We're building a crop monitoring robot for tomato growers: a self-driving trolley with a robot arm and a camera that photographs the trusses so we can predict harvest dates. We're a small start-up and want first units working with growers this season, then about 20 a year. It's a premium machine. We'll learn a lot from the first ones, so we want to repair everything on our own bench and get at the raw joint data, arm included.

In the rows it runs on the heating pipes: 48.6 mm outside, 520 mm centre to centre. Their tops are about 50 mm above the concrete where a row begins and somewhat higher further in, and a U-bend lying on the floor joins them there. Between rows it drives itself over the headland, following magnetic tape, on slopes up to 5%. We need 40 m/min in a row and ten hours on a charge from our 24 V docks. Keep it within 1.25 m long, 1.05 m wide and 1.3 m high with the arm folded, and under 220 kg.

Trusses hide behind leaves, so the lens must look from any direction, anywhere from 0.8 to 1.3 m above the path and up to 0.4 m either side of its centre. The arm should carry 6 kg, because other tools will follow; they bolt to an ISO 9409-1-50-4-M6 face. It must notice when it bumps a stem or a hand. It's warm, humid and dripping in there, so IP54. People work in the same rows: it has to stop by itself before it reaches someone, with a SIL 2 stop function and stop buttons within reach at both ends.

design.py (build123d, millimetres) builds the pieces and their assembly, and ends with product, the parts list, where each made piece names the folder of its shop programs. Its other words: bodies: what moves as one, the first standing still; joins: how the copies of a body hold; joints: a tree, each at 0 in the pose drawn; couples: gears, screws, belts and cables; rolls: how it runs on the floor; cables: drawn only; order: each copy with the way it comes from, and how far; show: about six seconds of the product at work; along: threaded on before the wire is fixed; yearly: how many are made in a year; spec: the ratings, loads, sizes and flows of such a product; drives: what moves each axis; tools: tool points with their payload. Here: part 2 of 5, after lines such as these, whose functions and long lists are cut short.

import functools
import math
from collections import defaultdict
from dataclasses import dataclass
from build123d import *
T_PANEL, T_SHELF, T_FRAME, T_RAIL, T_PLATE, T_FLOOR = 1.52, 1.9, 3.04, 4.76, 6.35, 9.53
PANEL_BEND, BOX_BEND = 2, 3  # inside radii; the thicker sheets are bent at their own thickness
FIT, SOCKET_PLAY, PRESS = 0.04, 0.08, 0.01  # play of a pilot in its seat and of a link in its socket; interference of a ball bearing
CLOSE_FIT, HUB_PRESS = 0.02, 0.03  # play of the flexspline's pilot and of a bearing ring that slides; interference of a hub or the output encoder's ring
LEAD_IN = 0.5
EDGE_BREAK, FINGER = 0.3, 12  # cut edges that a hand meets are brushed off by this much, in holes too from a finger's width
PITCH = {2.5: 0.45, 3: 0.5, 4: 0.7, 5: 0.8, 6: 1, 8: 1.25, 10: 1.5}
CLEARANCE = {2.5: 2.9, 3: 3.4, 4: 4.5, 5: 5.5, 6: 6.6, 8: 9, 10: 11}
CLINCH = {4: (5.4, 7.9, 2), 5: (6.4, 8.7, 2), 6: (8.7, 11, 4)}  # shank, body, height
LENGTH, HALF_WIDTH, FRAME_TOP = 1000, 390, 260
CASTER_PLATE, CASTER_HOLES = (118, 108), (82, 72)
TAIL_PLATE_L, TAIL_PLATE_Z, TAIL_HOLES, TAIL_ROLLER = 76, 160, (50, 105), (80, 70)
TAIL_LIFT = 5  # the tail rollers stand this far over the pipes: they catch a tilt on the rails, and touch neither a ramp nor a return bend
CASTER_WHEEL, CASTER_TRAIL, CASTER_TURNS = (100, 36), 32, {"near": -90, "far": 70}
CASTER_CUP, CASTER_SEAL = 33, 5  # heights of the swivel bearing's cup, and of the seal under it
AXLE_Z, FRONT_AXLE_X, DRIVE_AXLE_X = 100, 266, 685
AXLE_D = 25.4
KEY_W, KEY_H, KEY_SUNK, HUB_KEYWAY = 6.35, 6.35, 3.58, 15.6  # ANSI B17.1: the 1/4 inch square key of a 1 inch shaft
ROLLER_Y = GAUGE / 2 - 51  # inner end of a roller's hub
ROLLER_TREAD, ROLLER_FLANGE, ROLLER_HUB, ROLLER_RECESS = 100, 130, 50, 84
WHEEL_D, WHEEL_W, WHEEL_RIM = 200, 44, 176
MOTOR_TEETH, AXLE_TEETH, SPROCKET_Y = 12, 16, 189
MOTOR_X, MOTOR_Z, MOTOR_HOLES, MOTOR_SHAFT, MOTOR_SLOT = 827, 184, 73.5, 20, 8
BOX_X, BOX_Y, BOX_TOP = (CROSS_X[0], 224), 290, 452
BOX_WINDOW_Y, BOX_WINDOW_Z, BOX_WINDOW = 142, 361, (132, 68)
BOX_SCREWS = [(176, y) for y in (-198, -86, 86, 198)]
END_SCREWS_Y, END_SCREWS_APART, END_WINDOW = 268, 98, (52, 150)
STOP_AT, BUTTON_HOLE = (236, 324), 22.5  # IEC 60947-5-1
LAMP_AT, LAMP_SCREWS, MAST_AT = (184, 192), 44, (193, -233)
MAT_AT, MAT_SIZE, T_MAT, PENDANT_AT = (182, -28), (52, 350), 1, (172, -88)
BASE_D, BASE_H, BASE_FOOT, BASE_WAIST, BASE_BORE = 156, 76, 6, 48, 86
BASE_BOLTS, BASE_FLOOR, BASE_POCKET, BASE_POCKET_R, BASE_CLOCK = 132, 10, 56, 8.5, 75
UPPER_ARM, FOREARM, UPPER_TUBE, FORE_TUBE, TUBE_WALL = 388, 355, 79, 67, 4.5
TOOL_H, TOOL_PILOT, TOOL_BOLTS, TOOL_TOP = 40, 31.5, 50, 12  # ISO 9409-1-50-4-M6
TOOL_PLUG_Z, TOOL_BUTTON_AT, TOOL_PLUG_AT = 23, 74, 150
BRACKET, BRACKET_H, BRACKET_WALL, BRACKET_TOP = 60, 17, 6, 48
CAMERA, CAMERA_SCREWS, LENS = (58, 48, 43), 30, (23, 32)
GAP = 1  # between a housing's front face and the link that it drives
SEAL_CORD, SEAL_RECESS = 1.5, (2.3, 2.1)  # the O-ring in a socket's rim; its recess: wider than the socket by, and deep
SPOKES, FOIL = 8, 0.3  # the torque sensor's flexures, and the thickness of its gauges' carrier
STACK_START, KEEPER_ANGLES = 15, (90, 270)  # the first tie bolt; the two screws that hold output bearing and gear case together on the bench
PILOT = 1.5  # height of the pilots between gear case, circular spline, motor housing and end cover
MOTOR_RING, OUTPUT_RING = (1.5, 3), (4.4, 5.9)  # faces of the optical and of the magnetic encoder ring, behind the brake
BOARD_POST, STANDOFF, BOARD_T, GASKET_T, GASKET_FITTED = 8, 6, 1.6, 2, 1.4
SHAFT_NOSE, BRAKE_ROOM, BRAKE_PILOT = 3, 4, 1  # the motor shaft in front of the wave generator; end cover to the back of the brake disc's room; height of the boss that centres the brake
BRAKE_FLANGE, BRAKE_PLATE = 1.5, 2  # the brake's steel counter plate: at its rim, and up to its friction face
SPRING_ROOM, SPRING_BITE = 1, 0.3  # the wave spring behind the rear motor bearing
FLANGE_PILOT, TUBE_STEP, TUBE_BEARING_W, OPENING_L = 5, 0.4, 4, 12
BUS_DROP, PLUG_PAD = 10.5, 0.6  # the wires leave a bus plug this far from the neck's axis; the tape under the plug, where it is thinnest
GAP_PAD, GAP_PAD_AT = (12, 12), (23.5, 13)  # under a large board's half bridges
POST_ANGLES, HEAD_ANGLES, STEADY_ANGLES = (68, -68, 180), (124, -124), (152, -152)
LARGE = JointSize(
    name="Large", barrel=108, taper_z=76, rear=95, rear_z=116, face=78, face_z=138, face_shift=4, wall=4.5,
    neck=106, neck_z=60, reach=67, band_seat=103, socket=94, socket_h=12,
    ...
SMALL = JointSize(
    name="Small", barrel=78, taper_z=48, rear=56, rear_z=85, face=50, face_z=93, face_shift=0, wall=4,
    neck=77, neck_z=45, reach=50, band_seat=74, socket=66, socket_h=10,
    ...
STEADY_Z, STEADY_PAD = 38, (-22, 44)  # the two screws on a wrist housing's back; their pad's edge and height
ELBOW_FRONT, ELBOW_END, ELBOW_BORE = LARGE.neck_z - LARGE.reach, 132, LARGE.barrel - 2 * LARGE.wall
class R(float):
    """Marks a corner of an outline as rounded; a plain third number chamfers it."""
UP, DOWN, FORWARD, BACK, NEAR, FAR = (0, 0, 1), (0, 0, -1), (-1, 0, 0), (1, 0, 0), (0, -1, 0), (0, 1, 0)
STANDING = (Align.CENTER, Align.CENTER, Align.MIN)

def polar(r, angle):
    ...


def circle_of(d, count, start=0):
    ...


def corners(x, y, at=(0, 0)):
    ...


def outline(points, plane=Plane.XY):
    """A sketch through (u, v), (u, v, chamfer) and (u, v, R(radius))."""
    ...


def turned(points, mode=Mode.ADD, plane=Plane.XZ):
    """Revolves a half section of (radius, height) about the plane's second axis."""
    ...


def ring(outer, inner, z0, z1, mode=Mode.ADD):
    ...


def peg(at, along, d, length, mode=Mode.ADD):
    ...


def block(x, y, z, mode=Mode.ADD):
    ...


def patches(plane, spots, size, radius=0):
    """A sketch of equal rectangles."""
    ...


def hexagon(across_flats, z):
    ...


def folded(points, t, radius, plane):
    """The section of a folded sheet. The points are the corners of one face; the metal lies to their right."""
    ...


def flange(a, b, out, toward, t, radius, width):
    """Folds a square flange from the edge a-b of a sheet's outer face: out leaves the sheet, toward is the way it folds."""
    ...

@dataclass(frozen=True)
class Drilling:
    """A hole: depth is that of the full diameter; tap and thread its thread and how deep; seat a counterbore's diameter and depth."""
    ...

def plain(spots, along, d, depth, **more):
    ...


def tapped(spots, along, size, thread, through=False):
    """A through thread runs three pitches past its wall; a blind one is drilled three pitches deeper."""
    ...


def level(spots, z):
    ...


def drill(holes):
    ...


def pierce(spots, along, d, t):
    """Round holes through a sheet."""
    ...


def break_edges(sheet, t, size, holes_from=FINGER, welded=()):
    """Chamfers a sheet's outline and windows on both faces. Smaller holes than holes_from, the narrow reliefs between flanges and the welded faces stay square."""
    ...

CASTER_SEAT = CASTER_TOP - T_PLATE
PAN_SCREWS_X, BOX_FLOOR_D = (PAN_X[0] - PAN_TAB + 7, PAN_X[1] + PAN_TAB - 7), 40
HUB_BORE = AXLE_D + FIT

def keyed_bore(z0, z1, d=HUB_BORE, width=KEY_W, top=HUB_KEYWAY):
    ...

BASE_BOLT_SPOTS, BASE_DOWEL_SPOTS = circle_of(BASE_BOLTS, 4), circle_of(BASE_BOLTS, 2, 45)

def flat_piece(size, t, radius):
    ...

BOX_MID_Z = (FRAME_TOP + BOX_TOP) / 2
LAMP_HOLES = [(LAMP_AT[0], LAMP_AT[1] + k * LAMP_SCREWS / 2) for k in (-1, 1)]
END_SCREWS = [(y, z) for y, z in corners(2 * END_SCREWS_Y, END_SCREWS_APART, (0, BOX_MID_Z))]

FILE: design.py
def make_control_box(edge_break=EDGE_BREAK):
    bend, x, depth = BOX_BEND + T_PANEL, BOX_X[0], BOX_X[1] - BOX_X[0]
    y, low, high = BOX_Y - bend, FRAME_TOP + bend, BOX_TOP - bend
    with BuildPart() as box:
        block((x, x + T_PANEL), (-y, y), (low, high))
        flange((x, 0.5 - y, high), (x, y - 0.5, high), UP, BACK, T_PANEL, BOX_BEND, depth)
        flange((x, 0.5 - y, low), (x, y - 0.5, low), DOWN, BACK, T_PANEL, BOX_BEND, depth)
        for side in (-1, 1):
            flange((x, side * y, low + 0.5), (x, side * y, high - 0.5), (0, side, 0), BACK, T_PANEL, BOX_BEND, depth)
        extrude(patches(Plane.YZ.offset(x), [(side * BOX_WINDOW_Y, BOX_WINDOW_Z) for side in (-1, 1)], BOX_WINDOW, 3), T_PANEL, mode=Mode.SUBTRACT)
        extrude(patches(Plane.XZ, [(x + 14 + END_WINDOW[0] / 2, BOX_MID_Z)], END_WINDOW, 3), BOX_Y + 1, both=True, mode=Mode.SUBTRACT)
        pierce([(x, *STOP_AT)], BACK, BUTTON_HOLE, T_PANEL)
        pierce([(x, *at) for at in END_SCREWS], BACK, CLEARANCE[4], T_PANEL)
        pierce(level(LAMP_HOLES, BOX_TOP), DOWN, CLEARANCE[4], T_PANEL)
        pierce(level([LAMP_AT, MAST_AT], BOX_TOP), DOWN, CLEARANCE[8], T_PANEL)
        pierce(level(BOX_SCREWS, FRAME_TOP), UP, CLEARANCE[5], T_PANEL)
        pierce([(BOX_SCREWS[0][0], 0, FRAME_TOP)], UP, BOX_FLOOR_D, T_PANEL)
        break_edges(box, T_PANEL, edge_break)
    return box.part


def make_box_end_plate():
    x, y = BOX_X[0] + T_PANEL, BOX_Y - T_PANEL
    with BuildPart() as plate:
        section = [(x, END_SCREWS_Y - 10), (x, y), (BOX_X[1] - 4, y)]
        extrude(folded(section, T_PANEL, BOX_BEND, Plane.XY), END_WINDOW[1] / 2 + 8, both=True)
        pierce([(x, END_SCREWS_Y, k * END_SCREWS_APART / 2) for k in (-1, 1)], BACK, CLINCH[4][0], T_PANEL)
    return plate.part


def make_pendant_mat():
    return flat_piece(MAT_SIZE, T_MAT, 4)


# ================================================================ arm: links
# The castings are sized for A356 as cast, without heat treatment.
SINK_BELOW = 0.3  # a countersunk head or a pin's end lies this far under a round face
BAND_T, BAND_STRETCH = 2, {"Large": 2.2, "Small": 1.6}  # a band is made this much under its seat


def radial(frame, r, z, angles):
    """Points round a frame's z axis, each with the way toward that axis."""
    planes = [Plane(frame * Rot(0, 0, angle) * Pos(r, 0, z)) for angle in angles]
    return [(tuple(p.origin), tuple(-p.x_dir)) for p in planes]


def neck_socket(s):
    """The rim of a housing's socket: z points out of it, x along the barrel."""
    return Location(Plane((s.reach, 0, s.neck_z), x_dir=UP, z_dir=BACK))


def sink_for(size):
    return round(2.24 * size + 2 * SINK_BELOW, 1)  # ISO 10642


def socket_angles(s):
    count = s.socket_screw[2]
    return [(k + 0.5) * 360 / count for k in range(count)]


def pin_place(s, rim, r):
    """A socket's dowel stands on its frame's x axis, between two screws."""
    return radial(rim, r, -s.socket_pin[2], [0])[0]


def socket_holes(s, rim):
    size, wall = s.socket_screw[0], (s.band_seat - s.socket) / 2
    screws = [Drilling(at, way, CLEARANCE[size], wall + 1, sink=sink_for(size)) for at, way in radial(rim, s.band_seat / 2, -s.socket_h / 2, socket_angles(s))]
    return screws + [Drilling(*pin_place(s, rim, s.band_seat / 2), s.socket_pin[0], wall + 3, reamed=True)]


def spigot_holes(s, shoulder):
    """The threads of a spigot that reaches down from the frame at its shoulder."""
    return [tapped([at], way, s.socket_screw[0], (s.socket - s.dish) / 2, True)[0] for at, way in radial(shoulder, s.socket / 2, -s.socket_h / 2, socket_angles(s))]


def pin_slot(s):
    """The slot in a spigot's end that takes the dowel, so that a link goes on one way only: its width, and the middle of its round end under the shoulder."""
    return s.socket_pin[0] + FIT, 0.5 - s.socket_pin[2]


def cut_pin_slot(s, shoulder):
    width, z = pin_slot(s)
    inside = Plane(shoulder * Location(Plane.YZ.offset(s.dish / 2 - 0.5)))
    extrude(patches(inside, [(0, z - s.socket_h / 2)], (width, width + s.socket_h), width), (s.socket - s.dish) / 2 + 1, dir=inside.z_dir, mode=Mode.SUBTRACT)


def socket_mouth(s, rim_z, way):
    """From the rim into the bore, past the O-ring's recess."""
    r, floor = (s.socket + SEAL_RECESS[0]) / 2, rim_z + way * SEAL_RECESS[1]
    return [(r, rim_z, LEAD_IN), (r, floor), (s.socket / 2, floor)]


def cut_socket(s, rim):
    """Bore, seal recess and band seat of a socket."""
    plane, mouth = Plane(rim * Location(Plane.XZ)), socket_mouth(s, 0, -1)
    r = mouth[0][0]
    turned([(0, 0), (r + LEAD_IN, 0), (r, -LEAD_IN), *mouth[1:], (s.socket / 2, -s.socket_h), (0, -s.socket_h)], Mode.SUBTRACT, plane)
    turned([(s.band_seat / 2, 0), (s.barrel / 2 + 8, 0), (s.barrel / 2 + 8, -s.socket_h), (s.band_seat / 2, -s.socket_h)], Mode.SUBTRACT, plane)


def barrel_section(start, r, taper_z, end_r, end_z, finish):
    """A half section that runs straight to taper_z and then narrows on an arc."""
    with BuildSketch(Plane.XZ) as sketch:
        with BuildLine():
            Polyline(*start, (r, taper_z))
            TangentArc((r, taper_z), (end_r, end_z), tangent=(0, 1))
            Polyline((end_r, end_z), *finish, start[0])
        make_face()
    return sketch.sketch


def neck_plane(s):
    return Plane((0, 0, s.neck_z), x_dir=UP, z_dir=FAR)


@functools.cache
def tee_skin(s, elbow=False):
    """The outside of a housing: a barrel that narrows toward its cap, and a neck blended into it."""
    front, r = ELBOW_FRONT * elbow, s.barrel / 2
    finish = [(s.face / 2, ELBOW_END), (0, ELBOW_END + 2)] if elbow else [(0, s.rear_z)]
    with BuildPart() as skin:
        revolve(barrel_section([(0, front), (r, front)], r, s.taper_z, s.rear / 2, s.rear_z, finish), Axis.Z)
        if elbow:
            fillet(skin.edges().filter_by(GeomType.CIRCLE).filter_by_position(Axis.Z, ELBOW_END - 1, ELBOW_END + 1), 8)
        peg((0, 0, s.neck_z), BACK, s.neck, s.reach + 8)
        fillet([e for e in skin.edges(Select.NEW) if e.geom_type not in (GeomType.LINE, GeomType.CIRCLE)], s.wall)
        block((s.reach, s.reach + 9), (-s.neck, s.neck), (-s.neck, 2 * s.neck), Mode.SUBTRACT)
    return skin.part


@functools.cache
def tee_room(s, elbow=False, stock=2):
    """The cored inside, with stock on the bores that are machined."""
    r, neck_r, mouth = s.barrel / 2 - s.wall, s.neck / 2 - s.wall, s.socket / 2 - stock
    socket_floor, opening = s.reach - s.socket_h, s.opening / 2 - stock * (not elbow)
    with BuildPart() as room:
        if elbow:
            step = ELBOW_FRONT + s.socket_h
            start = [(0, ELBOW_FRONT), (mouth, ELBOW_FRONT), (mouth, step + 2), (r, step + 10)]
            finish = [(s.face / 2 - 5, ELBOW_END - 5), (0, ELBOW_END - 3)]
        else:
            start = [(0, 0), (r, 0)]
            finish = [(opening, s.rear_z), (0, s.rear_z)]
        revolve(barrel_section(start, r, s.taper_z, opening, s.rear_z - 3, finish), Axis.Z)
        if elbow:
            fillet(room.edges().filter_by(GeomType.CIRCLE).filter_by_position(Axis.Z, ELBOW_END - 6, ELBOW_END - 4), 4)
        turned([(0, 0), (neck_r - 1, 0), (neck_r - 1, socket_floor - 8), (mouth, socket_floor - 2), (mouth, s.reach), (0, s.reach)], plane=neck_plane(s))
        if not elbow:
            bore, front = s.gear / 2 - stock, s.mouth / 2 - stock
            collar = [(s.barrel / 2 - 0.5, s.collar_z + 2.5), (r, s.collar_z + 2.5), (r, s.collar_z, R(2)), (bore, s.collar_z), (bore, s.case_z - stock), (front, s.case_z - stock, R(2))]
            turned([(front, -1), (s.barrel / 2 - 0.5, -1), *collar], Mode.SUBTRACT)
        if s is SMALL:
            edge = math.sqrt((s.gear / 2 - stock) ** 2 - STEADY_PAD[0] ** 2)
            with BuildSketch(Plane.XY.offset(s.collar_z)) as pad:
                Polygon((STEADY_PAD[0], edge), (STEADY_PAD[0], s.barrel), (-s.barrel, s.barrel), (-s.barrel, -s.barrel), (STEADY_PAD[0], -s.barrel), (STEADY_PAD[0], -edge), align=None)
                Circle(s.gear / 2 - stock, mode=Mode.SUBTRACT)
            extrude(pad.sketch, STEADY_PAD[1] - s.collar_z, dir=UP, mode=Mode.SUBTRACT)
    return room.part


def bolt_spots(bolts, z, start=0):
    return level(circle_of(bolts[0], bolts[1], start), z)


def collar_holes(s):
    return tapped(bolt_spots(s.mount, s.case_z, 180 / s.mount[1]), UP, s.mount[2], s.collar_z - s.case_z, True)


def steady_holes():
    return [Drilling(at, way, CLEARANCE[3], (SMALL.barrel - SMALL.gear) / 2 + 1, sink=sink_for(3)) for at, way in radial(Pos(), SMALL.barrel / 2, STEADY_Z, STEADY_ANGLES)]


def collar_depth(s):
    return STEADY_PAD[1] if s is SMALL else s.collar_z


def joint_housing(s):
    mouth, bore, opening = s.mouth / 2, s.gear / 2, s.opening / 2
    with BuildPart() as housing:
        add(tee_skin(s))
        add(tee_room(s), mode=Mode.SUBTRACT)
        turned([(0, 0), (mouth + LEAD_IN, 0), (mouth, LEAD_IN), (mouth, s.case_z), (bore, s.case_z), (bore, collar_depth(s)), (0, collar_depth(s))], Mode.SUBTRACT)
        turned([(0, s.rear_z), (opening + LEAD_IN, s.rear_z), (opening, s.rear_z - LEAD_IN), (opening, s.rear_z - OPENING_L), (0, s.rear_z - OPENING_L)], Mode.SUBTRACT)
        cut_socket(s, neck_socket(s))
        drill(collar_holes(s) + socket_holes(s, neck_socket(s)) + steady_holes() * (s is SMALL))
    return housing.part


def make_large_housing():
    return joint_housing(LARGE)


def make_small_housing():
    return joint_housing(SMALL)


ELBOW_RIM = Pos(0, 0, ELBOW_FRONT) * Rot(180, 0, 0)


def make_elbow():
    with BuildPart() as elbow:
        add(tee_skin(LARGE, True))
        add(tee_room(LARGE, True), mode=Mode.SUBTRACT)
        for rim in (ELBOW_RIM, neck_socket(LARGE)):
            cut_socket(LARGE, rim)
            drill(socket_holes(LARGE, rim))
    return elbow.part


def tube_end(s, tube):
    """One end of a link tube, from its shoulder at z = 0: the outside and the inside, each from the spigot's end inward."""
    spigot, end, flare = (s.socket - SOCKET_PLAY) / 2, 0.5 - s.socket_h, (s.neck - tube) / 2
    outside = [(spigot, end, LEAD_IN), (spigot, 0), (s.neck / 2 + 0.5, 0), (s.neck / 2 + 0.5, 5, R(2)), (tube / 2, 7 + flare, R(10))]
    return outside, [(s.dish / 2, end), (s.dish / 2, 3), (tube / 2 - TUBE_WALL, 5 + flare)]


def tube_section(first, last, tube, length):
    (out_a, in_a), (out_b, in_b) = tube_end(first, tube), tube_end(last, tube)
    turned_round = lambda points: [(p[0], length - p[1], *p[2:]) for p in points]
    return out_a + turned_round(out_b)[::-1] + turned_round(in_b) + in_a[::-1]


def tube_shoulders(first, last, length):
    return [(first, Pos()), (last, Pos(0, 0, length) * Rot(180, 0, 0))]


def tube_holes(first, last, length):
    return [hole for end in tube_shoulders(first, last, length) for hole in spigot_holes(*end)]


def link_tube(first, last, tube, length):
    with BuildPart() as link:
        turned(tube_section(first, last, tube, length))
        for end in tube_shoulders(first, last, length):
            cut_pin_slot(*end)
        drill(tube_holes(first, last, length))
    return link.part


UPPER_TUBE_L, FORE_TUBE_L = UPPER_ARM - 2 * LARGE.reach, FOREARM - LARGE.reach - SMALL.reach


def make_upper_arm():
    return link_tube(LARGE, LARGE, UPPER_TUBE, UPPER_TUBE_L)


def make_forearm():
    return link_tube(LARGE, SMALL, FORE_TUBE, FORE_TUBE_L)


BASE_SEAT_Z = BASE_H - LARGE.socket_h
BASE_SECTION = [
    (BASE_BORE / 2, 0, 1), (BASE_D / 2, 0, LEAD_IN), (BASE_D / 2, BASE_FOOT, R(4)), (LARGE.neck / 2, BASE_WAIST, R(25)), (LARGE.neck / 2, BASE_SEAT_Z),
    (LARGE.band_seat / 2, BASE_SEAT_Z), (LARGE.band_seat / 2, BASE_H), *socket_mouth(LARGE, BASE_H, -1), (LARGE.socket / 2, BASE_SEAT_Z), (BASE_BORE / 2, BASE_SEAT_Z),
]
BASE_POCKET_WALL = LARGE.neck / 2 + 1
BASE_BOLT_HOLES = plain(level(BASE_BOLT_SPOTS, 0), UP, CLEARANCE[8], BASE_FLOOR + 1)
BASE_DOWEL_HOLES = plain(level(BASE_DOWEL_SPOTS, 0), UP, 6.02, 9, reamed=True)


def base_pocket():
    """The room for one bolt's head and key, open to the outside."""
    with BuildSketch(Plane.XY.offset(BASE_FLOOR)) as pocket:
        Polygon((0, 0), polar(BASE_D, -BASE_POCKET / 2), polar(BASE_D, BASE_POCKET / 2), align=None)
        Circle(BASE_POCKET_WALL, mode=Mode.SUBTRACT)
        fillet(pocket.vertices().group_by(Axis.X)[0], BASE_POCKET_R)
    return pocket.sketch


def make_arm_base():
    with BuildPart() as base:
        turned(BASE_SECTION)
        for angle in range(0, 360, 90):
            extrude(base_pocket().rotate(Axis.Z, angle), BASE_H, dir=UP, mode=Mode.SUBTRACT)
        drill(BASE_BOLT_HOLES + BASE_DOWEL_HOLES + socket_holes(LARGE, Pos(0, 0, BASE_H)))
    return base.part


TOOL_RIM = Rot(180, 0, 0)
TOOL_PILOT_H = 6.5  # ISO 9409-1 asks for 6 or more; the recess is blind, and its floor shuts the wrist
TOOL_SECTION = [
    *socket_mouth(SMALL, 0, 1)[::-1], (SMALL.band_seat / 2, 0), (SMALL.band_seat / 2, SMALL.socket_h), (SMALL.barrel / 2, SMALL.socket_h, LEAD_IN),
    (SMALL.barrel / 2, TOOL_H, R(3)), (TOOL_PILOT / 2, TOOL_H, LEAD_IN), (TOOL_PILOT / 2, TOOL_H - TOOL_PILOT_H), (0, TOOL_H - TOOL_PILOT_H), (0, TOOL_H - TOOL_TOP),
    (SMALL.socket / 2 - 2, TOOL_H - TOOL_TOP), (SMALL.socket / 2 - 2, SMALL.socket_h), (SMALL.socket / 2, SMALL.socket_h),
]
TOOL_BOLT_SPOTS, TOOL_DOWEL = circle_of(TOOL_BOLTS, 4, 45), (TOOL_BOLTS / 2, 0)
TOOL_FACE_HOLES = tapped(level(TOOL_BOLT_SPOTS, TOOL_H), DOWN, 6, TOOL_TOP, True) + plain(level([TOOL_DOWEL], TOOL_H), DOWN, 6, 8, reamed=True)
TOOL_SIDE_HOLES = [tapped([at], way, 8, 8, True)[0] for at, way in radial(Pos(), SMALL.barrel / 2, TOOL_PLUG_Z, (TOOL_BUTTON_AT, TOOL_PLUG_AT))]


def make_tool_flange():
    with BuildPart() as tool:
        turned(TOOL_SECTION)
        drill(TOOL_FACE_HOLES + TOOL_SIDE_HOLES + socket_holes(SMALL, TOOL_RIM))
    return tool.part


BRACKET_CORNER, BRACKET_PILOT_H = 5, 3
CAMERA_Z = BRACKET_H + CAMERA[2] / 2
BRACKET_BOLT_HOLES = plain(level(TOOL_BOLT_SPOTS, BRACKET_H), DOWN, CLEARANCE[6], BRACKET_H + 1, seat=(11, 7))
BRACKET_DOWEL_HOLE = plain(level([TOOL_DOWEL], 0), UP, 6.02, 8, reamed=True)
BRACKET_CAMERA_HOLES = plain([(k * CAMERA_SCREWS / 2, -BRACKET / 2, CAMERA_Z) for k in (-1, 1)], FAR, CLEARANCE[3], BRACKET_WALL + 1)


def make_camera_bracket():
    with BuildPart() as bracket:
        extrude(patches(Plane.XY, [(0, 0)], (BRACKET, BRACKET), BRACKET_CORNER), BRACKET_TOP)
        block((-BRACKET, BRACKET), (BRACKET_WALL - BRACKET / 2, BRACKET), (BRACKET_H, BRACKET_TOP), Mode.SUBTRACT)
        turned([(0, 0), ((TOOL_PILOT - FIT) / 2, 0), ((TOOL_PILOT - FIT) / 2, -BRACKET_PILOT_H, LEAD_IN), (0, -BRACKET_PILOT_H)])
        drill(BRACKET_BOLT_HOLES + BRACKET_DOWEL_HOLE + BRACKET_CAMERA_HOLES)
    return bracket.part


def post_spots(s):
    return [polar(s.posts / 2, angle) for angle in POST_ANGLES]


CAP_FLOOR = 2.7  # under the screws' heads


def cap(s):
    """A hollow cap, lofted from the housing's rim to a face that leans away from the neck."""
    foot, wall, lip = s.rear_z + GASKET_FITTED, s.wall - 1.5, s.opening / 2 - 0.25
    rows = [(foot, s.rear / 2, 0), ((foot + s.face_z) / 2, (0.6 * s.rear + 0.4 * s.face) / 2, -0.4 * s.face_shift), (s.face_z, s.face / 2, -s.face_shift)]
    with BuildPart() as part:
        for z, r, x in rows:
            with BuildSketch(Plane.XY.offset(z)):
                with Locations((x, 0)):
                    Circle(r)
        loft()
        fillet(part.edges().group_by(Axis.Z)[-1], (s.face_z - foot) / 4)
        for z, r, x in (*rows[:2], (s.face_z - wall + 0.5, s.face / 2 + 0.5, -0.75 * s.face_shift)):
            with BuildSketch(Plane.XY.offset(z)):
                with Locations((x, 0)):
                    Circle(min(r - wall, lip - 1.4))
        loft(mode=Mode.SUBTRACT)
        turned([(lip - 1.2, foot + 1), (lip - 1.2, s.rear_z - 1), (lip, s.rear_z - 1, 0.4), (lip, foot + 1)])
        for x, y in post_spots(s)[:2]:
            peg((x, y, s.post_z), UP, 8.5, s.face_z - wall + 0.8 - s.post_z)
            peg((x, y, s.post_z), UP, CLEARANCE[3], CAP_FLOOR, Mode.SUBTRACT)
            peg((x, y, s.post_z + CAP_FLOOR), UP, 6, s.face_z, Mode.SUBTRACT)
    return part.part


def make_large_cap():
    return cap(LARGE)


def make_small_cap():
    return cap(SMALL)


def plain_ring(outer, inner, z0, z1, edge=0):
    with BuildPart() as part:
        ring(outer, inner, z0, z1)
        if edge:
            chamfer(part.edges().filter_by(GeomType.CIRCLE), edge)
    return part.part


def make_large_gasket():
    return plain_ring(LARGE.rear, LARGE.opening, 0, GASKET_T)


def make_small_gasket():
    return plain_ring(SMALL.rear, SMALL.opening, 0, GASKET_T)


def make_large_band():
    return plain_ring(LARGE.band_seat + 2 * BAND_T, LARGE.band_seat - BAND_STRETCH["Large"], -LARGE.socket_h, 0)


def make_small_band():
    return plain_ring(SMALL.band_seat + 2 * BAND_T, SMALL.band_seat - BAND_STRETCH["Small"], -SMALL.socket_h, 0)


# ================================================================ arm: the inside of a joint
def tube_bore(s):
    return s.tube_stock[0] - 2 * s.tube_stock[1]


def tube_way(s):
    return round(tube_bore(s), 1)


def collar_end(s):
    """The back of the output flange's collar, which shields the lip seal."""
    return s.seal[1] - 0.5


def output_flange_section(s):
    spigot, collar, pilot, end = (s.socket - SOCKET_PLAY) / 2, s.mouth / 2 - 0.2, (s.ring_bore - FIT) / 2, 0.5 - GAP - s.socket_h
    track, back, way = s.seal[0] / 2, s.ring_z[0], tube_way(s) / 2
    return [
        (s.dish / 2, end, LEAD_IN), (spigot, end, LEAD_IN), (spigot, -GAP), (collar, -GAP), (collar, collar_end(s), 0.3), (track, collar_end(s)), (track, back, LEAD_IN),
        (pilot, back), (pilot, back + FLANGE_PILOT, 0.3), (way, back + FLANGE_PILOT, 0.3), (way, 0, LEAD_IN), (s.dish / 2, 0),
    ]


def output_flange_holes(s):
    return plain(bolt_spots(s.out_bolts, s.ring_z[0]), DOWN, CLEARANCE[s.out_bolts[2]], s.ring_z[0] + 1)


def spoke_angles(s):
    return [s.spokes[4] + k * 360 / SPOKES for k in range(SPOKES)]


def spoke_windows(s):
    inner, outer, width, root, first = s.spokes
    with BuildSketch() as windows:
        Circle(outer / 2)
        Circle(inner / 2, mode=Mode.SUBTRACT)
        with PolarLocations(outer / 2, SPOKES, first):
            Rectangle(outer - inner + 2, width, mode=Mode.SUBTRACT)
        fillet(windows.vertices(), root)
    return windows.sketch


def output_flange(s):
    """Plugs into the next link. Its spokes carry the joint's torque and the arm's tilting moment; the gauges lie on the neutral plane of the second, and read the first."""
    with BuildPart() as part:
        turned(output_flange_section(s))
        extrude(spoke_windows(s), s.ring_z[0], dir=UP, mode=Mode.SUBTRACT)
        cut_pin_slot(s, Pos(0, 0, -GAP))
        drill(output_flange_holes(s) + spigot_holes(s, Pos(0, 0, -GAP)))
    return part.part


def tube_z(s):
    return s.ring_z[0] + FLANGE_PILOT + 1.5


def centring_hub_section(s, stock=0):
    """Stock is left on the pilot, which is ground."""
    pilot, clamp, front, back = (s.ring_bore - CLOSE_FIT) / 2 + stock, s.cup_boss[0] / 2, tube_z(s) - 1, s.cup_z + s.cup_clamp
    return [
        (tube_way(s) / 2, front), (pilot, front, 0.3), (pilot, s.cup_z), (clamp, s.cup_z), (clamp, back, 0.3),
        (s.tube / 2, back, 0.3), (s.tube / 2, tube_z(s)), (tube_way(s) / 2, tube_z(s)),
    ]


def cup_spots(s, z):
    return bolt_spots(s.cup_bolts, z, 30)


def centring_hub_holes(s):
    return plain(cup_spots(s, s.cup_z + s.cup_clamp), DOWN, CLEARANCE[s.cup_bolts[2]], s.cup_clamp + 0.5)


def centring_hub(s):
    """Its pilot passes through the flexspline's boss into the output bearing and centres one on the other; its bore carries the centre tube."""
    with BuildPart() as part:
        turned(centring_hub_section(s))
        drill(centring_hub_holes(s))
    return part.part


def gear_case_section(s):
    front, bore, rim, pilot = s.ring_z[2], (s.gear_bore + FIT) / 2, s.mouth / 2 - 0.1, (s.gear - FIT) / 2
    return [(bore, front, 0.3), (rim, front, 0.3), (rim, s.case_z, 0.3), (pilot, s.case_z), (pilot, s.spline_z[0], LEAD_IN), (bore, s.spline_z[0], 0.3)]


def stack_spots(s, z):
    """The tie bolts go in from behind: through the brake's plate, end cover, motor housing and circular spline into the gear case."""
    return bolt_spots(s.stack_bolts, z, STACK_START)


def keeper_spots(s, z):
    return level([polar(s.stack_bolts[0] / 2, angle) for angle in KEEPER_ANGLES], z)


def keeper_screw(s):
    return 16 if s is LARGE else 12


def gear_case_holes(s):
    """Those in the front face, and the tie bolts' threads in the rear face."""
    front, (*_, size, length) = s.ring_z[2], s.stack_bolts
    mount = plain(bolt_spots(s.mount, front, 180 / s.mount[1]), UP, CLEARANCE[s.mount[2]], s.case_z - front + 1)
    reach = length - (s.cover_end + BRAKE_FLANGE - s.spline_z[0])
    return mount + tapped(keeper_spots(s, front), UP, 3, 6.5), tapped(stack_spots(s, s.spline_z[0]), DOWN, size, math.ceil(reach + 1.5 * PITCH[size]))


def gear_case(s):
    with BuildPart() as part:
        turned(gear_case_section(s))
        drill(sum(gear_case_holes(s), []))
    return part.part


def motor_housing_section(s):
    front, outer, (_, _, seat, width, _), stator = s.spline_z[1], s.gear / 2 - 0.1, s.bearing, (s.stator[0] + FIT) / 2
    return [
        ((s.gear_bore + FIT) / 2, front, 0.3), (outer, front, LEAD_IN), (outer, s.motor_end, LEAD_IN), (stator, s.motor_end, 0.3), (stator, s.stator_z),
        (stator - 2, s.stator_z), (stator - 2, s.bearing_z + width), ((seat + CLOSE_FIT) / 2, s.bearing_z + width, 0.3), ((seat + CLOSE_FIT) / 2, s.bearing_z),
        (seat / 2 - 1.5, s.bearing_z), (seat / 2 - 1.5, front + 2), ((s.gear_bore + FIT) / 2, front + 2),
    ]


def cover_spots(s, z):
    return level(circle_of(s.stack_bolts[0] + (s is LARGE), 3, 60), z)


def cover_screw(s):
    return 12 if s is LARGE else 10


def motor_housing_holes(s):
    """Holes in the front face, in the rear face, and (small joints) in the side; those of the tie bolts meet in the middle."""
    d, half = CLEARANCE[s.stack_bolts[2]], (s.motor_end - s.spline_z[1]) / 2 + 1
    side = [tapped([at], way, 3, 8)[0] for at, way in radial(Pos(), s.gear / 2, STEADY_Z, STEADY_ANGLES)] * (s is SMALL)
    return plain(stack_spots(s, s.spline_z[1]), UP, d, half), plain(stack_spots(s, s.motor_end), DOWN, d, half) + tapped(cover_spots(s, s.motor_end), DOWN, 3, 7.5), side


def motor_housing(s):
    with BuildPart() as part:
        turned(motor_housing_section(s))
        drill(sum(motor_housing_holes(s), []))
    return part.part


def brake_recess(s):
    return s.posts - 6


def cover_boss(s):
    """Its outside, and the bore of the lip that the wave spring bears on."""
    return s.bearing[2] + 4, s.bearing[2] - 4


def end_cover_section(s):
    """The rear bearing slides in its bore against the wave spring; the boss centres the brake's counter plate."""
    outer, pilot, seat, front = s.gear / 2 - 0.1, s.stator[0] / 2, (s.bearing[2] + CLOSE_FIT) / 2, s.motor_end - PILOT
    boss, lip, back = (cover_boss(s)[0] - FIT) / 2, cover_boss(s)[1] / 2, s.cover_end + BRAKE_PILOT
    return [
        (seat, front, 0.3), (pilot, front, 0.3), (pilot, s.motor_end), (outer, s.motor_end, 0.3), (outer, s.cover_end, LEAD_IN),
        (boss, s.cover_end), (boss, back, 0.3), (lip, back), (lip, s.cover_end), (seat, s.cover_end),
    ]


def lead_notch(s):
    """Lets the motor's leads out and the arm's cable past: the middle of its round end, and its width."""
    return s.stator[0] / 2, 12 if s is LARGE else 8


def cut_lead_notch(s, z0, z1):
    x, width = lead_notch(s)
    extrude(patches(Plane.XY.offset(z0), [(x + 10, 0)], (20 + width, width), width), z1 - z0, mode=Mode.SUBTRACT)


def end_cover_holes(s):
    depth = s.cover_end - s.motor_end + 0.3
    return plain(cover_spots(s, s.cover_end), DOWN, CLEARANCE[3], depth) + plain(stack_spots(s, s.cover_end), DOWN, CLEARANCE[s.stack_bolts[2]], depth)


def end_cover(s):
    with BuildPart() as part:
        turned(end_cover_section(s))
        cut_lead_notch(s, s.motor_end - PILOT, s.cover_end + BRAKE_PILOT)
        drill(end_cover_holes(s))
    return part.part


def shaft_flats(s):
    """Where the wave generator sits, and where the brake disc floats."""
    return (s.spline_z[0] - SHAFT_NOSE, s.spline_z[1]), (s.cover_end + 0.5, s.hub_z)


def shaft_end_z(s):
    return s.tube_bearing_z - 0.5


def circlip_groove(s):
    return s.spline_z[0] - s.circlip[1], s.spline_z[0]

def motor_shaft_section(s, stock=0):
    """Stock is left on the seats of the bearings and hubs, which are ground."""
    (front, rear), rotor, bore = shaft_flats(s), s.rotor_bore / 2, s.shaft_bore / 2
    stub, seat, end, shoulder = (s.stub - FIT) / 2 + stock, (s.bearing[1] + PRESS) / 2 + stock, (s.shaft_end + HUB_PRESS) / 2 + stock, s.motor_end - PILOT
    return [
        (bore, front[0]), (stub, front[0], 0.3), (stub, front[1]), (seat, front[1], 0.3), (seat, s.stator_z - 1), (rotor, s.stator_z - 1), (rotor, s.stator_z),
        (rotor + 1, s.stator_z), (rotor + 1, s.stator_z + 1.5), (rotor, s.stator_z + 1.5), (rotor, shoulder, 0.3), (seat, shoulder),
        (seat, rear[0], 0.3), (stub, rear[0]), (stub, rear[1]), (end, rear[1]), (end, shaft_end_z(s), 0.3), (bore, shaft_end_z(s)),
    ]


def motor_shaft(s):
    with BuildPart() as part:
        turned(motor_shaft_section(s))
        ring(s.stub + 1, s.circlip[0], *circlip_groove(s), Mode.SUBTRACT)
        for span in shaft_flats(s):
            block((s.stub / 2 - s.flat, s.stub), (-s.stub, s.stub), span, Mode.SUBTRACT)
    return part.part


def motor_ring_bore(s):
    return s.hub - 2


def encoder_hub_section(s):
    ring_seat, bearing_seat, (step, back) = (motor_ring_bore(s) - CLOSE_FIT) / 2, (s.tube_bearing[1] + CLOSE_FIT) / 2, [s.brake_end + z for z in MOTOR_RING]
    return [
        (s.shaft_end / 2, s.hub_z, 0.3), (s.hub / 2, s.hub_z, 0.3), (s.hub / 2, step), (ring_seat, step), (ring_seat, back, 0.3),
        (bearing_seat, back, 0.3), (bearing_seat, s.tube_bearing_z), (s.shaft_end / 2, s.tube_bearing_z),
    ]


def encoder_hub(s):
    """Keeps the brake disc on the shaft, carries the motor's encoder ring, and holds the sealed bearing that steadies the centre tube and shuts the grease in."""
    with BuildPart() as part:
        turned(encoder_hub_section(s))
    return part.part


def centre_tube_outside(s):
    """The seats of the centring hub, of the rear bearing, and of the output encoder's ring behind its shoulder."""
    hub, bearing, ring_seat = (s.tube + HUB_PRESS) / 2, (s.tube - CLOSE_FIT) / 2, (s.tube - TUBE_STEP + HUB_PRESS) / 2
    front, out_of_hub, (step, back) = tube_z(s), s.cup_z + s.cup_clamp, [s.brake_end + z for z in OUTPUT_RING]
    return [(hub - 0.2, front), (hub, front + LEAD_IN), (hub, out_of_hub), (bearing, out_of_hub), (bearing, step), (ring_seat, step), (ring_seat, back - 0.3), (ring_seat - 0.1, back)]


def centre_tube(s):
    """Shields the cable from the rotor, and brings the output's angle to the rear encoder."""
    outside = centre_tube_outside(s)
    with BuildPart() as part:
        turned([(tube_bore(s) / 2, outside[0][1]), *outside, (tube_bore(s) / 2, outside[-1][1])])
    return part.part


def board_flat(s):
    return s.board / 2 - 5


def board_hole(s):
    return round(4.3 * s.lead)


def bus_out_socket(s):
    return board_hole(s) / 2 + 5.5, 0


def bus_span(s):
    """Across the loop in which the bus wires come down on their sockets."""
    return round(6.6 * s.lead)


def bus_sockets(s):
    """The middles of the two bus sockets, whose plugs lie flat to fit under the cap."""
    x_in, x_out = -bus_span(s), bus_out_socket(s)[0]
    return (x_in - 3.4, x_out + 2.2) if s is LARGE else (x_in + 0.7, x_out + 1)


def motor_pads(s):
    return board_flat(s) - s.lead, 0


def brake_socket(s):
    """Brake, read heads, torque sensor and tool each plug into a keyed JST SH socket."""
    return polar(s.posts / 2 - 3, 95)


def head_socket(s, angle):
    """Beside the read head that stands at this angle, in its frame."""
    return s.encoder / 2 + 2.2, math.copysign(8, angle)


def gauge_socket(s):
    return s.lead, -board_hole(s) / 2 - 6.4


def tool_socket(s):
    """Five ways for the tool's 24 V; the sensors' sockets have four, the brake's two."""
    return 0.5, board_hole(s) / 2 + 8


def drive_board(s):
    with BuildPart() as board:
        ring(s.board, board_hole(s), 0, BOARD_T)
        block((board_flat(s), s.board), (-s.board, s.board), (0, BOARD_T), Mode.SUBTRACT)
        pierce(level(post_spots(s), 0), UP, 3.2, BOARD_T)
        if s is LARGE:
            pierce([(x + 1.74, k * 2.35, 0) for x in bus_sockets(s) for k in (-1, 1)], UP, 3, BOARD_T)  # pegs of the Micro-Fit 3.0 sockets, 2 x 4: three contacts a pole, and CAN
    return board.part


def make_large_output_flange():
    return output_flange(LARGE)


def make_small_output_flange():
    return output_flange(SMALL)


def make_large_centring_hub():
    return centring_hub(LARGE)


def make_small_centring_hub():
    return centring_hub(SMALL)


def make_large_gear_case():
    return gear_case(LARGE)


def make_small_gear_case():
    return gear_case(SMALL)


def make_large_motor_housing():
    return motor_housing(LARGE)


def make_small_motor_housing():
    return motor_housing(SMALL)


def make_large_end_cover():
    return end_cover(LARGE)


def make_small_end_cover():
    return end_cover(SMALL)


def make_large_motor_shaft():
    return motor_shaft(LARGE)


def make_small_motor_shaft():
    return motor_shaft(SMALL)


def make_large_encoder_hub():
    return encoder_hub(LARGE)


def make_small_encoder_hub():
    return encoder_hub(SMALL)


def make_large_centre_tube():
    return centre_tube(LARGE)


def make_small_centre_tube():
    return centre_tube(SMALL)


def make_large_drive_board():
    return drive_board(LARGE)


def make_small_drive_board():
    return drive_board(SMALL)


# ================================================================ bought pieces
def thread(at, along, size, length, male=False, pitch=None):
    return {"male": male, "d": size, "pitch": pitch or PITCH[size], "from": list(at), "to": list(Vector(at) + Vector(along) * length)}


def inner_threads(spots, along, size, length):
    return [thread(at, along, size, length) for at in spots]


def cut_threads(threads):
    for t in threads:
        way = Vector(t["to"]) - Vector(t["from"])
        peg(t["from"], way, t["d"], way.length, Mode.SUBTRACT)


SCREW_STANDARD = {"Cap screw": "ISO4762", "Button screw": "ISO7380", "Sunk screw": "ISO10642", "Set screw": "ISO4026", "Bolt": "ISO4017"}
CAP_HEAD = {2.5: (4.5, 2), 3: (5.5, 2.5), 4: (7, 3), 5: (8.5, 4), 6: (10, 5), 8: (13, 6)}  # head, key
BUTTON_HEAD = {3: (5.7, 2), 4: (7.6, 2.5), 5: (9.5, 3), 6: (10.5, 4), 8: (14, 5)}
NUT = {6: (10, 5.2), 8: (13, 6.8)}  # across flats, height
WASHER = {6: (6.4, 12, 1.6), 8: (8.4, 16, 1.6), 10: (10.5, 20, 2)}


def make_cap_screw(d, length):
    with BuildPart() as screw:
        turned([(0, -length), (d / 2, -length, 0.1 * d), (d / 2, 0), (CAP_HEAD[d][0] / 2, 0), (CAP_HEAD[d][0] / 2, d, 0.1 * d), (0, d)])
        extrude(hexagon(CAP_HEAD[d][1], d), -0.55 * d, mode=Mode.SUBTRACT)
    return screw.part


def make_button_screw(d, length):
    (head, key), high = BUTTON_HEAD[d], 0.55 * d
    with BuildPart() as screw:
        turned([(0, -length), (d / 2, -length, 0.1 * d), (d / 2, 0), (head / 2, 0), (head / 2, 0.15 * high), (0.36 * head, 0.8 * high, R(d / 2)), (0.62 * key, high), (0, high)])
        extrude(hexagon(key, high), -0.7 * high, mode=Mode.SUBTRACT)
    return screw.part


def make_sunk_screw(d, length):
    with BuildPart() as screw:
        turned([(0, -length), (d / 2, -length, 0.1 * d), (d / 2, -0.62 * d), (1.12 * d, 0), (0, 0)])
        extrude(hexagon(BUTTON_HEAD[d][1], 0), -0.44 * d, mode=Mode.SUBTRACT)
    return screw.part


def make_set_screw(d, length):
    with BuildPart() as screw:
        turned([(0, -length), (d / 2, -length, 0.1 * d), (d / 2, 0), (0, 0)])
        extrude(hexagon(d / 2, 0), -0.4 * d, mode=Mode.SUBTRACT)
    return screw.part


def make_bolt(d, length):
    with BuildPart() as bolt:
        turned([(0, -length), (d / 2, -length, 0.06 * d), (d / 2, 0), (0, 0)])
        extrude(hexagon(1.6 * d, 0), 0.64 * d)
    return bolt.part


def hex_nut(d, across_flats, height):
    with BuildPart() as nut:
        extrude(hexagon(across_flats, 0), height)
        peg((0, 0, 0), UP, d, height, Mode.SUBTRACT)
    return nut.part


def make_nut(d):
    return hex_nut(d, *NUT[d])


def make_washer(d):
    return plain_ring(WASHER[d][1], WASHER[d][0], 0, WASHER[d][2])


def make_clinch_nut(d):
    shank, body, height = CLINCH[d]
    with BuildPart() as nut:
        turned([(d / 2, -0.9), (shank / 2, -0.9), (shank / 2, 0), (body / 2, 0), (body / 2, height), (d / 2, height)])
    return nut.part


def make_dowel(d, length):
    with BuildPart() as pin:
        turned([(0, 0), (d / 2, 0, d / 10), (d / 2, length, d / 10), (0, length)])
    return pin.part


def make_socket_seal(s):
    with BuildPart() as seal:
        Torus((s.socket + SEAL_CORD) / 2, SEAL_CORD / 2)
    return seal.part


def make_key(length):
    with BuildPart() as key:
        extrude(patches(Plane.YZ, [(0, 0)], (KEY_W, length), KEY_W), KEY_H)
    return key.part


# ---------------------------------------------------------------- in the joints
HEAD_EAR, HEAD_PEG = 2, 1.5
WRIST_FUSE = (14, 16, 36)
TERMINATOR, TERMINATOR_Y = (3.5, 8), 7.5  # diameter and length of its resistor, in shrink sleeve; it begins beside the socket


def standoff_threads(height):
    return [thread((0, 0, 0), DOWN, 3, 6, male=True), thread((0, 0, height), DOWN, 3, 5.2)]


def make_standoff(height):
    with BuildPart() as post:
        extrude(hexagon(5, 0), height)
        peg((0, 0, 0), DOWN, 3, 6)
        cut_threads(standoff_threads(height)[1:])
    return post.part


def make_circlip(s):
    groove, _, t, outer = s.circlip
    with BuildPart() as clip:
        ring(outer, groove, s.spline_z[0] - t, s.spline_z[0])
        block((0, outer), (-1, 1), (0, s.spline_z[0]), Mode.SUBTRACT)
    return clip.part


def make_cable_bush(s):
    """Lines the way into the centre tube, where the wires twist."""
    r, grip = tube_way(s) / 2, s.ring_z[0]
    with BuildPart() as bush:
        turned([(r - 0.7, -1, R(0.5)), (r + 1.5, -1), (r + 1.5, 0), (r + 0.15, 0), (r + 0.15, grip), (r - 0.1, grip + 1), (r - 0.1, tube_z(s) + 2), (r - 0.7, tube_z(s) + 2)])
    return bush.part


def make_strain_relief(s):
    """Split; the board's hole squeezes it shut on the wires, so that their twist ends here and not at the sockets."""
    r, bore = board_hole(s) / 2, s.bundle / 2
    with BuildPart() as bush:
        turned([(bore, -1, R(0.5)), (r + 0.6, -1, 0.6), (r + 0.6, 0), (r + 0.1, 0), (r + 0.1, BOARD_T), (r + 0.6, BOARD_T), (r + 0.6, BOARD_T + 1), (bore, BOARD_T + 1, R(0.8))])
    return bush.part


def make_lip_seal(s):
    case, track, (_, front, back) = s.mouth / 2, s.seal[0] / 2, s.seal
    lip = front + 0.6 * (back - front)
    with BuildPart() as seal:
        turned([(case + 0.1, front), (case + 0.1, back, 0.4), (case - 1, back), (case - 1, front + 1), (track + 1.7, front + 1), (track + 0.8, lip + 0.6), (track - 0.2, lip), (track + 0.7, front)])
    return seal.part


def make_wave_spring(s):
    """Three waves, open at one side."""
    swing = (SPRING_ROOM + SPRING_BITE - s.spring_t) / 2
    with BuildPart() as spring:
        for angle in range(20, 360, 20):
            with BuildSketch(Plane.XZ.rotated((0, 0, angle))):
                with Locations((s.bearing[2] / 2 - 1.1, s.cover_end - SPRING_ROOM / 2 + swing * math.cos(math.radians(3 * angle)))):
                    Rectangle(1.8, s.spring_t)
        loft()
    return spring.part


def make_tube_bearing_inner(s):
    return plain_ring(s.tube + 2, s.tube, s.tube_bearing_z, s.tube_bearing_z + TUBE_BEARING_W, 0.2)


def make_tube_bearing_outer(s):
    return plain_ring(s.tube_bearing[1], s.tube + 2.1, s.tube_bearing_z, s.tube_bearing_z + TUBE_BEARING_W, 0.3)


def bearing_ring(s, seat, play):
    r, w = s.bearing[4] / 2 + play, s.bearing[3]
    with BuildPart() as part:
        turned([(seat / 2, 0, 0.3), (r, 0), (r, w / 2 - 1), (r + 1, w / 2), (r, w / 2 + 1), (r, w), (seat / 2, w, 0.3)])
    return part.part


def make_bearing_inner(s):
    return bearing_ring(s, s.bearing[1], -0.05)


def make_bearing_outer(s):
    return bearing_ring(s, s.bearing[2], 0.05)


def race_line(s, play):
    r, middle = s.race / 2 + play, (s.ring_z[1] + s.ring_z[2]) / 2
    return [(r, middle - 2), (r + 2, middle), (r, middle + 2), (r, s.ring_z[2])]


def output_ring_threads(s):
    width = s.ring_z[2] - s.ring_z[0]
    return inner_threads(bolt_spots(s.out_bolts, s.ring_z[0]), UP, s.out_bolts[2], width) + inner_threads(cup_spots(s, s.ring_z[2]), DOWN, s.cup_bolts[2], width)


def make_output_ring(s):
    """The crossed roller bearing's inner ring."""
    with BuildPart() as part:
        turned([(s.ring_bore / 2, s.ring_z[2], 0.3), (s.ring_bore / 2, s.ring_z[0], 0.3), (s.race / 2, s.ring_z[0]), *race_line(s, 0)])
        cut_threads(output_ring_threads(s))
    return part.part


def make_output_race(s):
    """The crossed roller bearing's outer ring; its pilot centres the gear case, and with it the circular spline."""
    with BuildPart() as part:
        turned([((s.mouth - FIT) / 2, s.ring_z[2], 0.3), ((s.mouth - FIT) / 2, s.ring_z[1]), (s.race / 2 + 0.04, s.ring_z[1]), *race_line(s, 0.04)])
        ring(s.gear_bore, s.race + 0.4, s.ring_z[2], s.ring_z[2] + 1)
        pierce(bolt_spots(s.mount, s.ring_z[1], 180 / s.mount[1]), UP, CLEARANCE[s.mount[2]], s.ring_z[2])
        pierce(keeper_spots(s, s.ring_z[1]), UP, CLEARANCE[3], s.ring_z[2])
    return part.part


def make_circular_spline(s):
    with BuildPart() as part:
        ring(s.gear - FIT, s.gear_bore - 3, *s.spline_z)
        ring(s.gear_bore, s.gear_bore - 3, s.spline_z[0] - PILOT, s.spline_z[1] + PILOT)
        pierce(stack_spots(s, s.spline_z[0]), UP, CLEARANCE[s.stack_bolts[2]], s.spline_z[1])
    return part.part


def make_flexspline(s):
    r, z, (boss, thick), wall = s.gear_bore / 2 - 1.55, s.ring_z[2], s.cup_boss, 0.6
    with BuildPart() as part:
        turned([(s.ring_bore / 2, z), (boss / 2, z), (boss / 2, z + 1), (r, z + 1, R(1.5)), (r, s.spline_z[1]), (r - wall, s.spline_z[1]),
                (r - wall, z + 1 + wall, R(1.5 - wall)), (boss / 2, z + 1 + wall), (boss / 2, z + thick), (s.ring_bore / 2, z + thick, 0.3)])
        pierce(cup_spots(s, z), UP, CLEARANCE[s.cup_bolts[2]], thick)
    return part.part


def flat_bore(s, z0, z1):
    """Fills a round bore up to the motor shaft's flat."""
    block((s.stub / 2 - s.flat + FIT / 2, s.stub / 2 + 0.2), (-math.sqrt(s.flat * s.stub), math.sqrt(s.flat * s.stub)), (z0, z1))


def make_wave_generator(s):
    r, (z0, z1) = s.gear_bore / 2 - 2.2, s.spline_z
    with BuildPart() as part:
        add(plain_ring(2 * r, s.stub, z0, z1, 0.3))
        ring(2 * r - 3, 2 * r - 9, z0, z0 + 1, Mode.SUBTRACT)
        flat_bore(s, z0, z1)
    return part.part


def make_stator(s):
    outer, bore, length = s.stator
    with BuildPart() as part:
        add(plain_ring(outer, bore, s.stator_z, s.stator_z + length, 0.5))
        with Locations((0, 0, s.stator_z)):
            with PolarLocations(bore / 2, 12):
                Box(0.7 * (outer - bore), 1.5, length, align=STANDING, mode=Mode.SUBTRACT)
    return part.part


def make_rotor(s):
    return plain_ring(s.stator[1] - 1, s.rotor_bore + FIT, s.stator_z + 1.5, s.stator_z + s.stator[2] - 0.5, 0.3)


def head_spots(s):
    return [polar(s.posts / 2, angle) for angle in HEAD_ANGLES]


def head_pegs(s):
    """Two pegs under each read head set its gap to the ring."""
    return [(s.encoder / 2 + 2.6, y, s.brake_end) for y in (-2.2, 2.2)]


def brake_threads(s):
    return inner_threads(level(post_spots(s), s.brake_end), DOWN, 3, 6.5) + inner_threads(level(head_spots(s), s.brake_end), DOWN, 2.5, 5.5)


def cut_bolt_room(s):
    for at in stack_spots(s, s.cover_end + BRAKE_FLANGE):
        peg(at, UP, CAP_HEAD[s.stack_bolts[2]][0] + 0.5, s.brake[1], Mode.SUBTRACT)


def make_brake_plate(s):
    """The hardened counter plate that the springs clamp the disc on; its rim is the brake's mounting flange."""
    boss, bore = cover_boss(s)
    with BuildPart() as part:
        ring(s.gear - 0.2, bore, s.cover_end, s.cover_end + BRAKE_FLANGE)
        ring(s.brake[0], bore, s.cover_end, s.cover_end + BRAKE_PLATE)
        ring(boss, 0, s.cover_end, s.cover_end + BRAKE_PILOT, Mode.SUBTRACT)
        cut_lead_notch(s, s.cover_end, s.brake_end)
        cut_bolt_room(s)
        pierce(cover_spots(s, s.cover_end), UP, CLEARANCE[3], BRAKE_FLANGE)
        pierce(stack_spots(s, s.cover_end), UP, CLEARANCE[s.stack_bolts[2]], BRAKE_FLANGE)
    return part.part


def make_brake(s):
    with BuildPart() as part:
        ring(s.brake[0], s.hub + 1, s.cover_end + BRAKE_PLATE, s.brake_end)
        ring(brake_recess(s), 0, s.cover_end, s.hub_z, Mode.SUBTRACT)
        cut_lead_notch(s, s.cover_end, s.brake_end)
        cut_bolt_room(s)
        drill(plain([Vector(at).rotate(Axis.Z, angle) for angle in HEAD_ANGLES for at in head_pegs(s)], DOWN, HEAD_PEG, HEAD_PEG + 0.5))
        cut_threads(brake_threads(s))
    return part.part


def make_brake_disc(s):
    faces = s.cover_end + BRAKE_PLATE + 0.2, s.hub_z - 0.2
    with BuildPart() as part:
        add(plain_ring(brake_recess(s) - 2, s.stub, *faces, 0.3))
        flat_bore(s, *faces)
    return part.part


def make_motor_encoder(s):
    return plain_ring(s.encoder, motor_ring_bore(s), *[s.brake_end + z for z in MOTOR_RING], 0.2)


def make_output_encoder(s):
    return plain_ring(s.encoder, s.tube - TUBE_STEP, *[s.brake_end + z for z in OUTPUT_RING])


def make_read_head(s, faces):
    """Its nose faces one ring only."""
    nose, top = s.encoder / 2 + 0.4, s.brake_end + faces[1]
    with BuildPart() as part:
        block((nose + 1, s.posts / 2 + 3), (-3.5, 3.5), (s.brake_end, s.brake_end + HEAD_EAR))
        block((nose + 1, nose + 3.5), (-3.5, 3.5), (s.brake_end, top))
        block((nose, nose + 1), (-2, 2), (s.brake_end + faces[0], top))
        for at in head_pegs(s):
            peg(at, DOWN, HEAD_PEG - FIT, HEAD_PEG)
        pierce([(s.posts / 2, 0, s.brake_end)], UP, CLEARANCE[2.5], HEAD_EAR)
    return part.part


def make_gap_pad():
    return flat_piece(GAP_PAD, BOARD_POST + 1, 0)


def make_bus_plug(size):
    """Plug and socket of an in-line pair, latched."""
    thick, width, length = size
    with BuildPart() as pair:
        extrude(patches(Plane.XY, [(0, 0)], (thick, width), 1), 0.65 * length)
        extrude(patches(Plane.XY, [(0, 0)], (thick - 2, width - 2), 1), length)
        block((0, thick / 2), (-2, 2), (0.65 * length, length - 1))
    return pair.part


def make_bus_terminator():
    """Ends the CAN pair. It stands on the two short wires of its plug, in the last board's free bus socket."""
    with BuildPart() as resistor:
        peg((0, 0, 0), FAR, *TERMINATOR)
    return resistor.part


def make_plug_pad(s):
    """Foam tape, as it lies between the round motor housing and the bus plug."""
    r, half = s.gear / 2 - 0.1, s.plug[1] / 2 - 1
    with BuildPart() as pad:
        block((0, r + PLUG_PAD), (-half, half), (0, 0.6 * s.plug[2]))
        ring(2 * r, 0, 0, s.plug[2], Mode.SUBTRACT)
    return pad.part


def wall_plug_x(size, bore):
    """The middle of a plug that is taped to a bore's wall, on the -x side."""
    return size[0] / 2 + PLUG_PAD - math.sqrt(bore**2 - size[1] ** 2) / 2


def make_wall_pad(size, bore):
    """Foam tape, as it lies between that plug and the wall."""
    half = size[1] / 2 - 1
    with BuildPart() as pad:
        block((-bore, wall_plug_x(size, bore) - size[0] / 2), (-half, half), (0, 0.6 * size[2]))
        ring(bore, 0, 0, size[2], Mode.INTERSECT)
    return pad.part


def gauge_ring(s):
    return tube_way(s) + 12, tube_way(s) + 6


def make_strain_gauges(s):
    """A ring of tracks inside the bolts, with a finger to every other spoke; the grids, 1 long, lie halfway up both flanks, where the root radius runs out."""
    inner, _, width, root, _ = s.spokes
    grid = inner / 2 + root - 0.1, inner / 2 + root + 0.9
    with BuildPart() as foil:
        ring(*gauge_ring(s), -FOIL, 0)
        with Locations(*[Rot(0, 0, angle) for angle in spoke_angles(s)[::2]]):
            block((gauge_ring(s)[0] / 2 - 1, grid[1]), (-1, 1), (-FOIL, 0))
            block(grid, (-width / 2 - FOIL, width / 2 + FOIL), (-FOIL, 0.75 * s.ring_z[0]))
            block(grid, (-width / 2, width / 2), (0, s.ring_z[0]), Mode.SUBTRACT)
    return foil.part


# ---------------------------------------------------------------- running gear
CASTER_AXLE_Z, CASTER_T, CASTER_CROWN = CASTER_WHEEL[0] / 2 - CASTER_SEAT, 5, -CASTER_CUP - CASTER_SEAL
TAIL_AXLE_Z = AXLE_Z - ROLLER_TREAD / 2 + TAIL_LIFT + TAIL_ROLLER[0] / 2 - TAIL_PLATE_Z
PILLOW_SCREW_AT, PILLOW_RING = 16.5, 35
PILLOW_THREAD = [thread((0, PILLOW_SCREW_AT, -PILLOW_RING / 2), UP, 5, (PILLOW_RING - AXLE_D) / 2 + 0.3)]
MOTOR_THREADS = inner_threads(level(corners(MOTOR_HOLES, MOTOR_HOLES), 0), DOWN, 8, 16)
SPROCKET_L, SPROCKET_SCREW_Z = ROLLER_Y - SPROCKET_Y, 15
SPROCKETS = {MOTOR_TEETH: (MOTOR_SHAFT + FIT, 6, 12.8, 35), AXLE_TEETH: (HUB_BORE, KEY_W, HUB_KEYWAY, 50)}  # bore, key width, keyway's top, hub
MOTOR_KEY_TOP = 12.5
CHAIN_CENTRES = math.hypot(MOTOR_X - DRIVE_AXLE_X, MOTOR_Z - AXLE_Z)


def make_caster_top():
    with BuildPart() as top:
        extrude(patches(Plane.XY, [(0, 0)], (104, 94), 8), -CASTER_T)
        turned([(0, 0), (44, 0), (44, -CASTER_CUP, R(3)), (10, -CASTER_CUP), (10, CASTER_CROWN - 4), (15, CASTER_CROWN - 4), (15, CASTER_CROWN - 8), (0, CASTER_CROWN - 8)])
        pierce(level(corners(*CASTER_HOLES), 0), DOWN, CLEARANCE[8], CASTER_T)
    return top.part


def make_caster_fork():
    leg = [(-36, CASTER_CROWN - 5), (36, CASTER_CROWN - 5), (CASTER_TRAIL + 17, CASTER_AXLE_Z - 15, R(14)), (CASTER_TRAIL - 22, CASTER_AXLE_Z - 15, R(14))]
    inside, top, z = CASTER_WHEEL[1] / 2 + 2.5, -CASTER_CUP - 0.05, CASTER_CROWN
    with BuildPart() as fork:
        turned([(10.04, top), (38, top), (38, z), (44, z, R(2)), (44, z - 11, R(4)), (16, z - 11), (16, z - 3.95), (10.04, z - 3.95)])
        for side in (-1, 1):
            extrude(outline(leg, Plane.XZ.offset(-side * inside)), 4, dir=(0, side, 0))
            peg((CASTER_TRAIL, side * (inside + 4), CASTER_AXLE_Z), (0, side, 0), 19, 6)
            peg((CASTER_TRAIL, side * inside, CASTER_AXLE_Z), (0, -side, 0), 20, 2.3)
        peg((CASTER_TRAIL, -inside, CASTER_AXLE_Z), FAR, 12, 2 * inside)
    return fork.part


def make_caster_seal():
    with BuildPart() as seal:
        turned([(38, -CASTER_CUP - 0.1), (43.5, -CASTER_CUP - 0.1, R(1.5)), (43.5, CASTER_CROWN), (38, CASTER_CROWN)])
    return seal.part


def make_caster_wheel():
    r, w = CASTER_WHEEL[0] / 2, CASTER_WHEEL[1] / 2
    with BuildPart() as wheel:
        side = [(6.03, w), (15, w), (18, w - 7), (r - 15, w - 7), (r - 12, w), (r, w, R(8))]
        turned(side + [(p[0], -p[1], *p[2:]) for p in side[::-1]])
    return wheel.part


def make_tail_fork():
    inside, leg = TAIL_ROLLER[1] / 2 + 2.5, [(-32, 0), (32, 0), (18, TAIL_AXLE_Z - 17, R(14)), (-18, TAIL_AXLE_Z - 17, R(14))]
    with BuildPart() as fork:
        extrude(patches(Plane.XY, [(0, 0)], (TAIL_HOLES[0] + 22, TAIL_HOLES[1] + 25), 6), -CASTER_T)
        for side in (-1, 1):
            extrude(outline(leg, Plane.XZ.offset(-side * inside)), 4, dir=(0, side, 0))
            peg((0, side * (inside + 4), TAIL_AXLE_Z), (0, side, 0), 19, 6)
            peg((0, side * inside, TAIL_AXLE_Z), (0, -side, 0), 20, 2.3)
        peg((0, -inside, TAIL_AXLE_Z), FAR, 12, 2 * inside)
        pierce(level(corners(*TAIL_HOLES), 0), DOWN, CLEARANCE[8], CASTER_T)
    return fork.part


def make_tail_roller():
    r, w = TAIL_ROLLER[0] / 2, TAIL_ROLLER[1] / 2
    with BuildPart() as roller:
        turned([(6.03, -w), (r, -w, 2), (r, w, 2), (6.03, w)])
    return roller.part


def make_floor_wheel():
    r = WHEEL_RIM / 2
    with BuildPart() as wheel:
        turned([(0, 0), (r, 0), (r, WHEEL_W), (r - 8, WHEEL_W), (r - 11, 12), (31, 12), (28, WHEEL_W), (0, WHEEL_W)])
        keyed_bore(0, WHEEL_W)
    return wheel.part


def make_tyre():
    with BuildPart() as tyre:
        turned([(WHEEL_RIM / 2, 0), (WHEEL_D / 2, 0, R(5)), (WHEEL_D / 2, WHEEL_W, R(5)), (WHEEL_RIM / 2, WHEEL_W)])
    return tyre.part


def make_end_washer():
    return plain_ring(40, CLEARANCE[8], 0, 4)
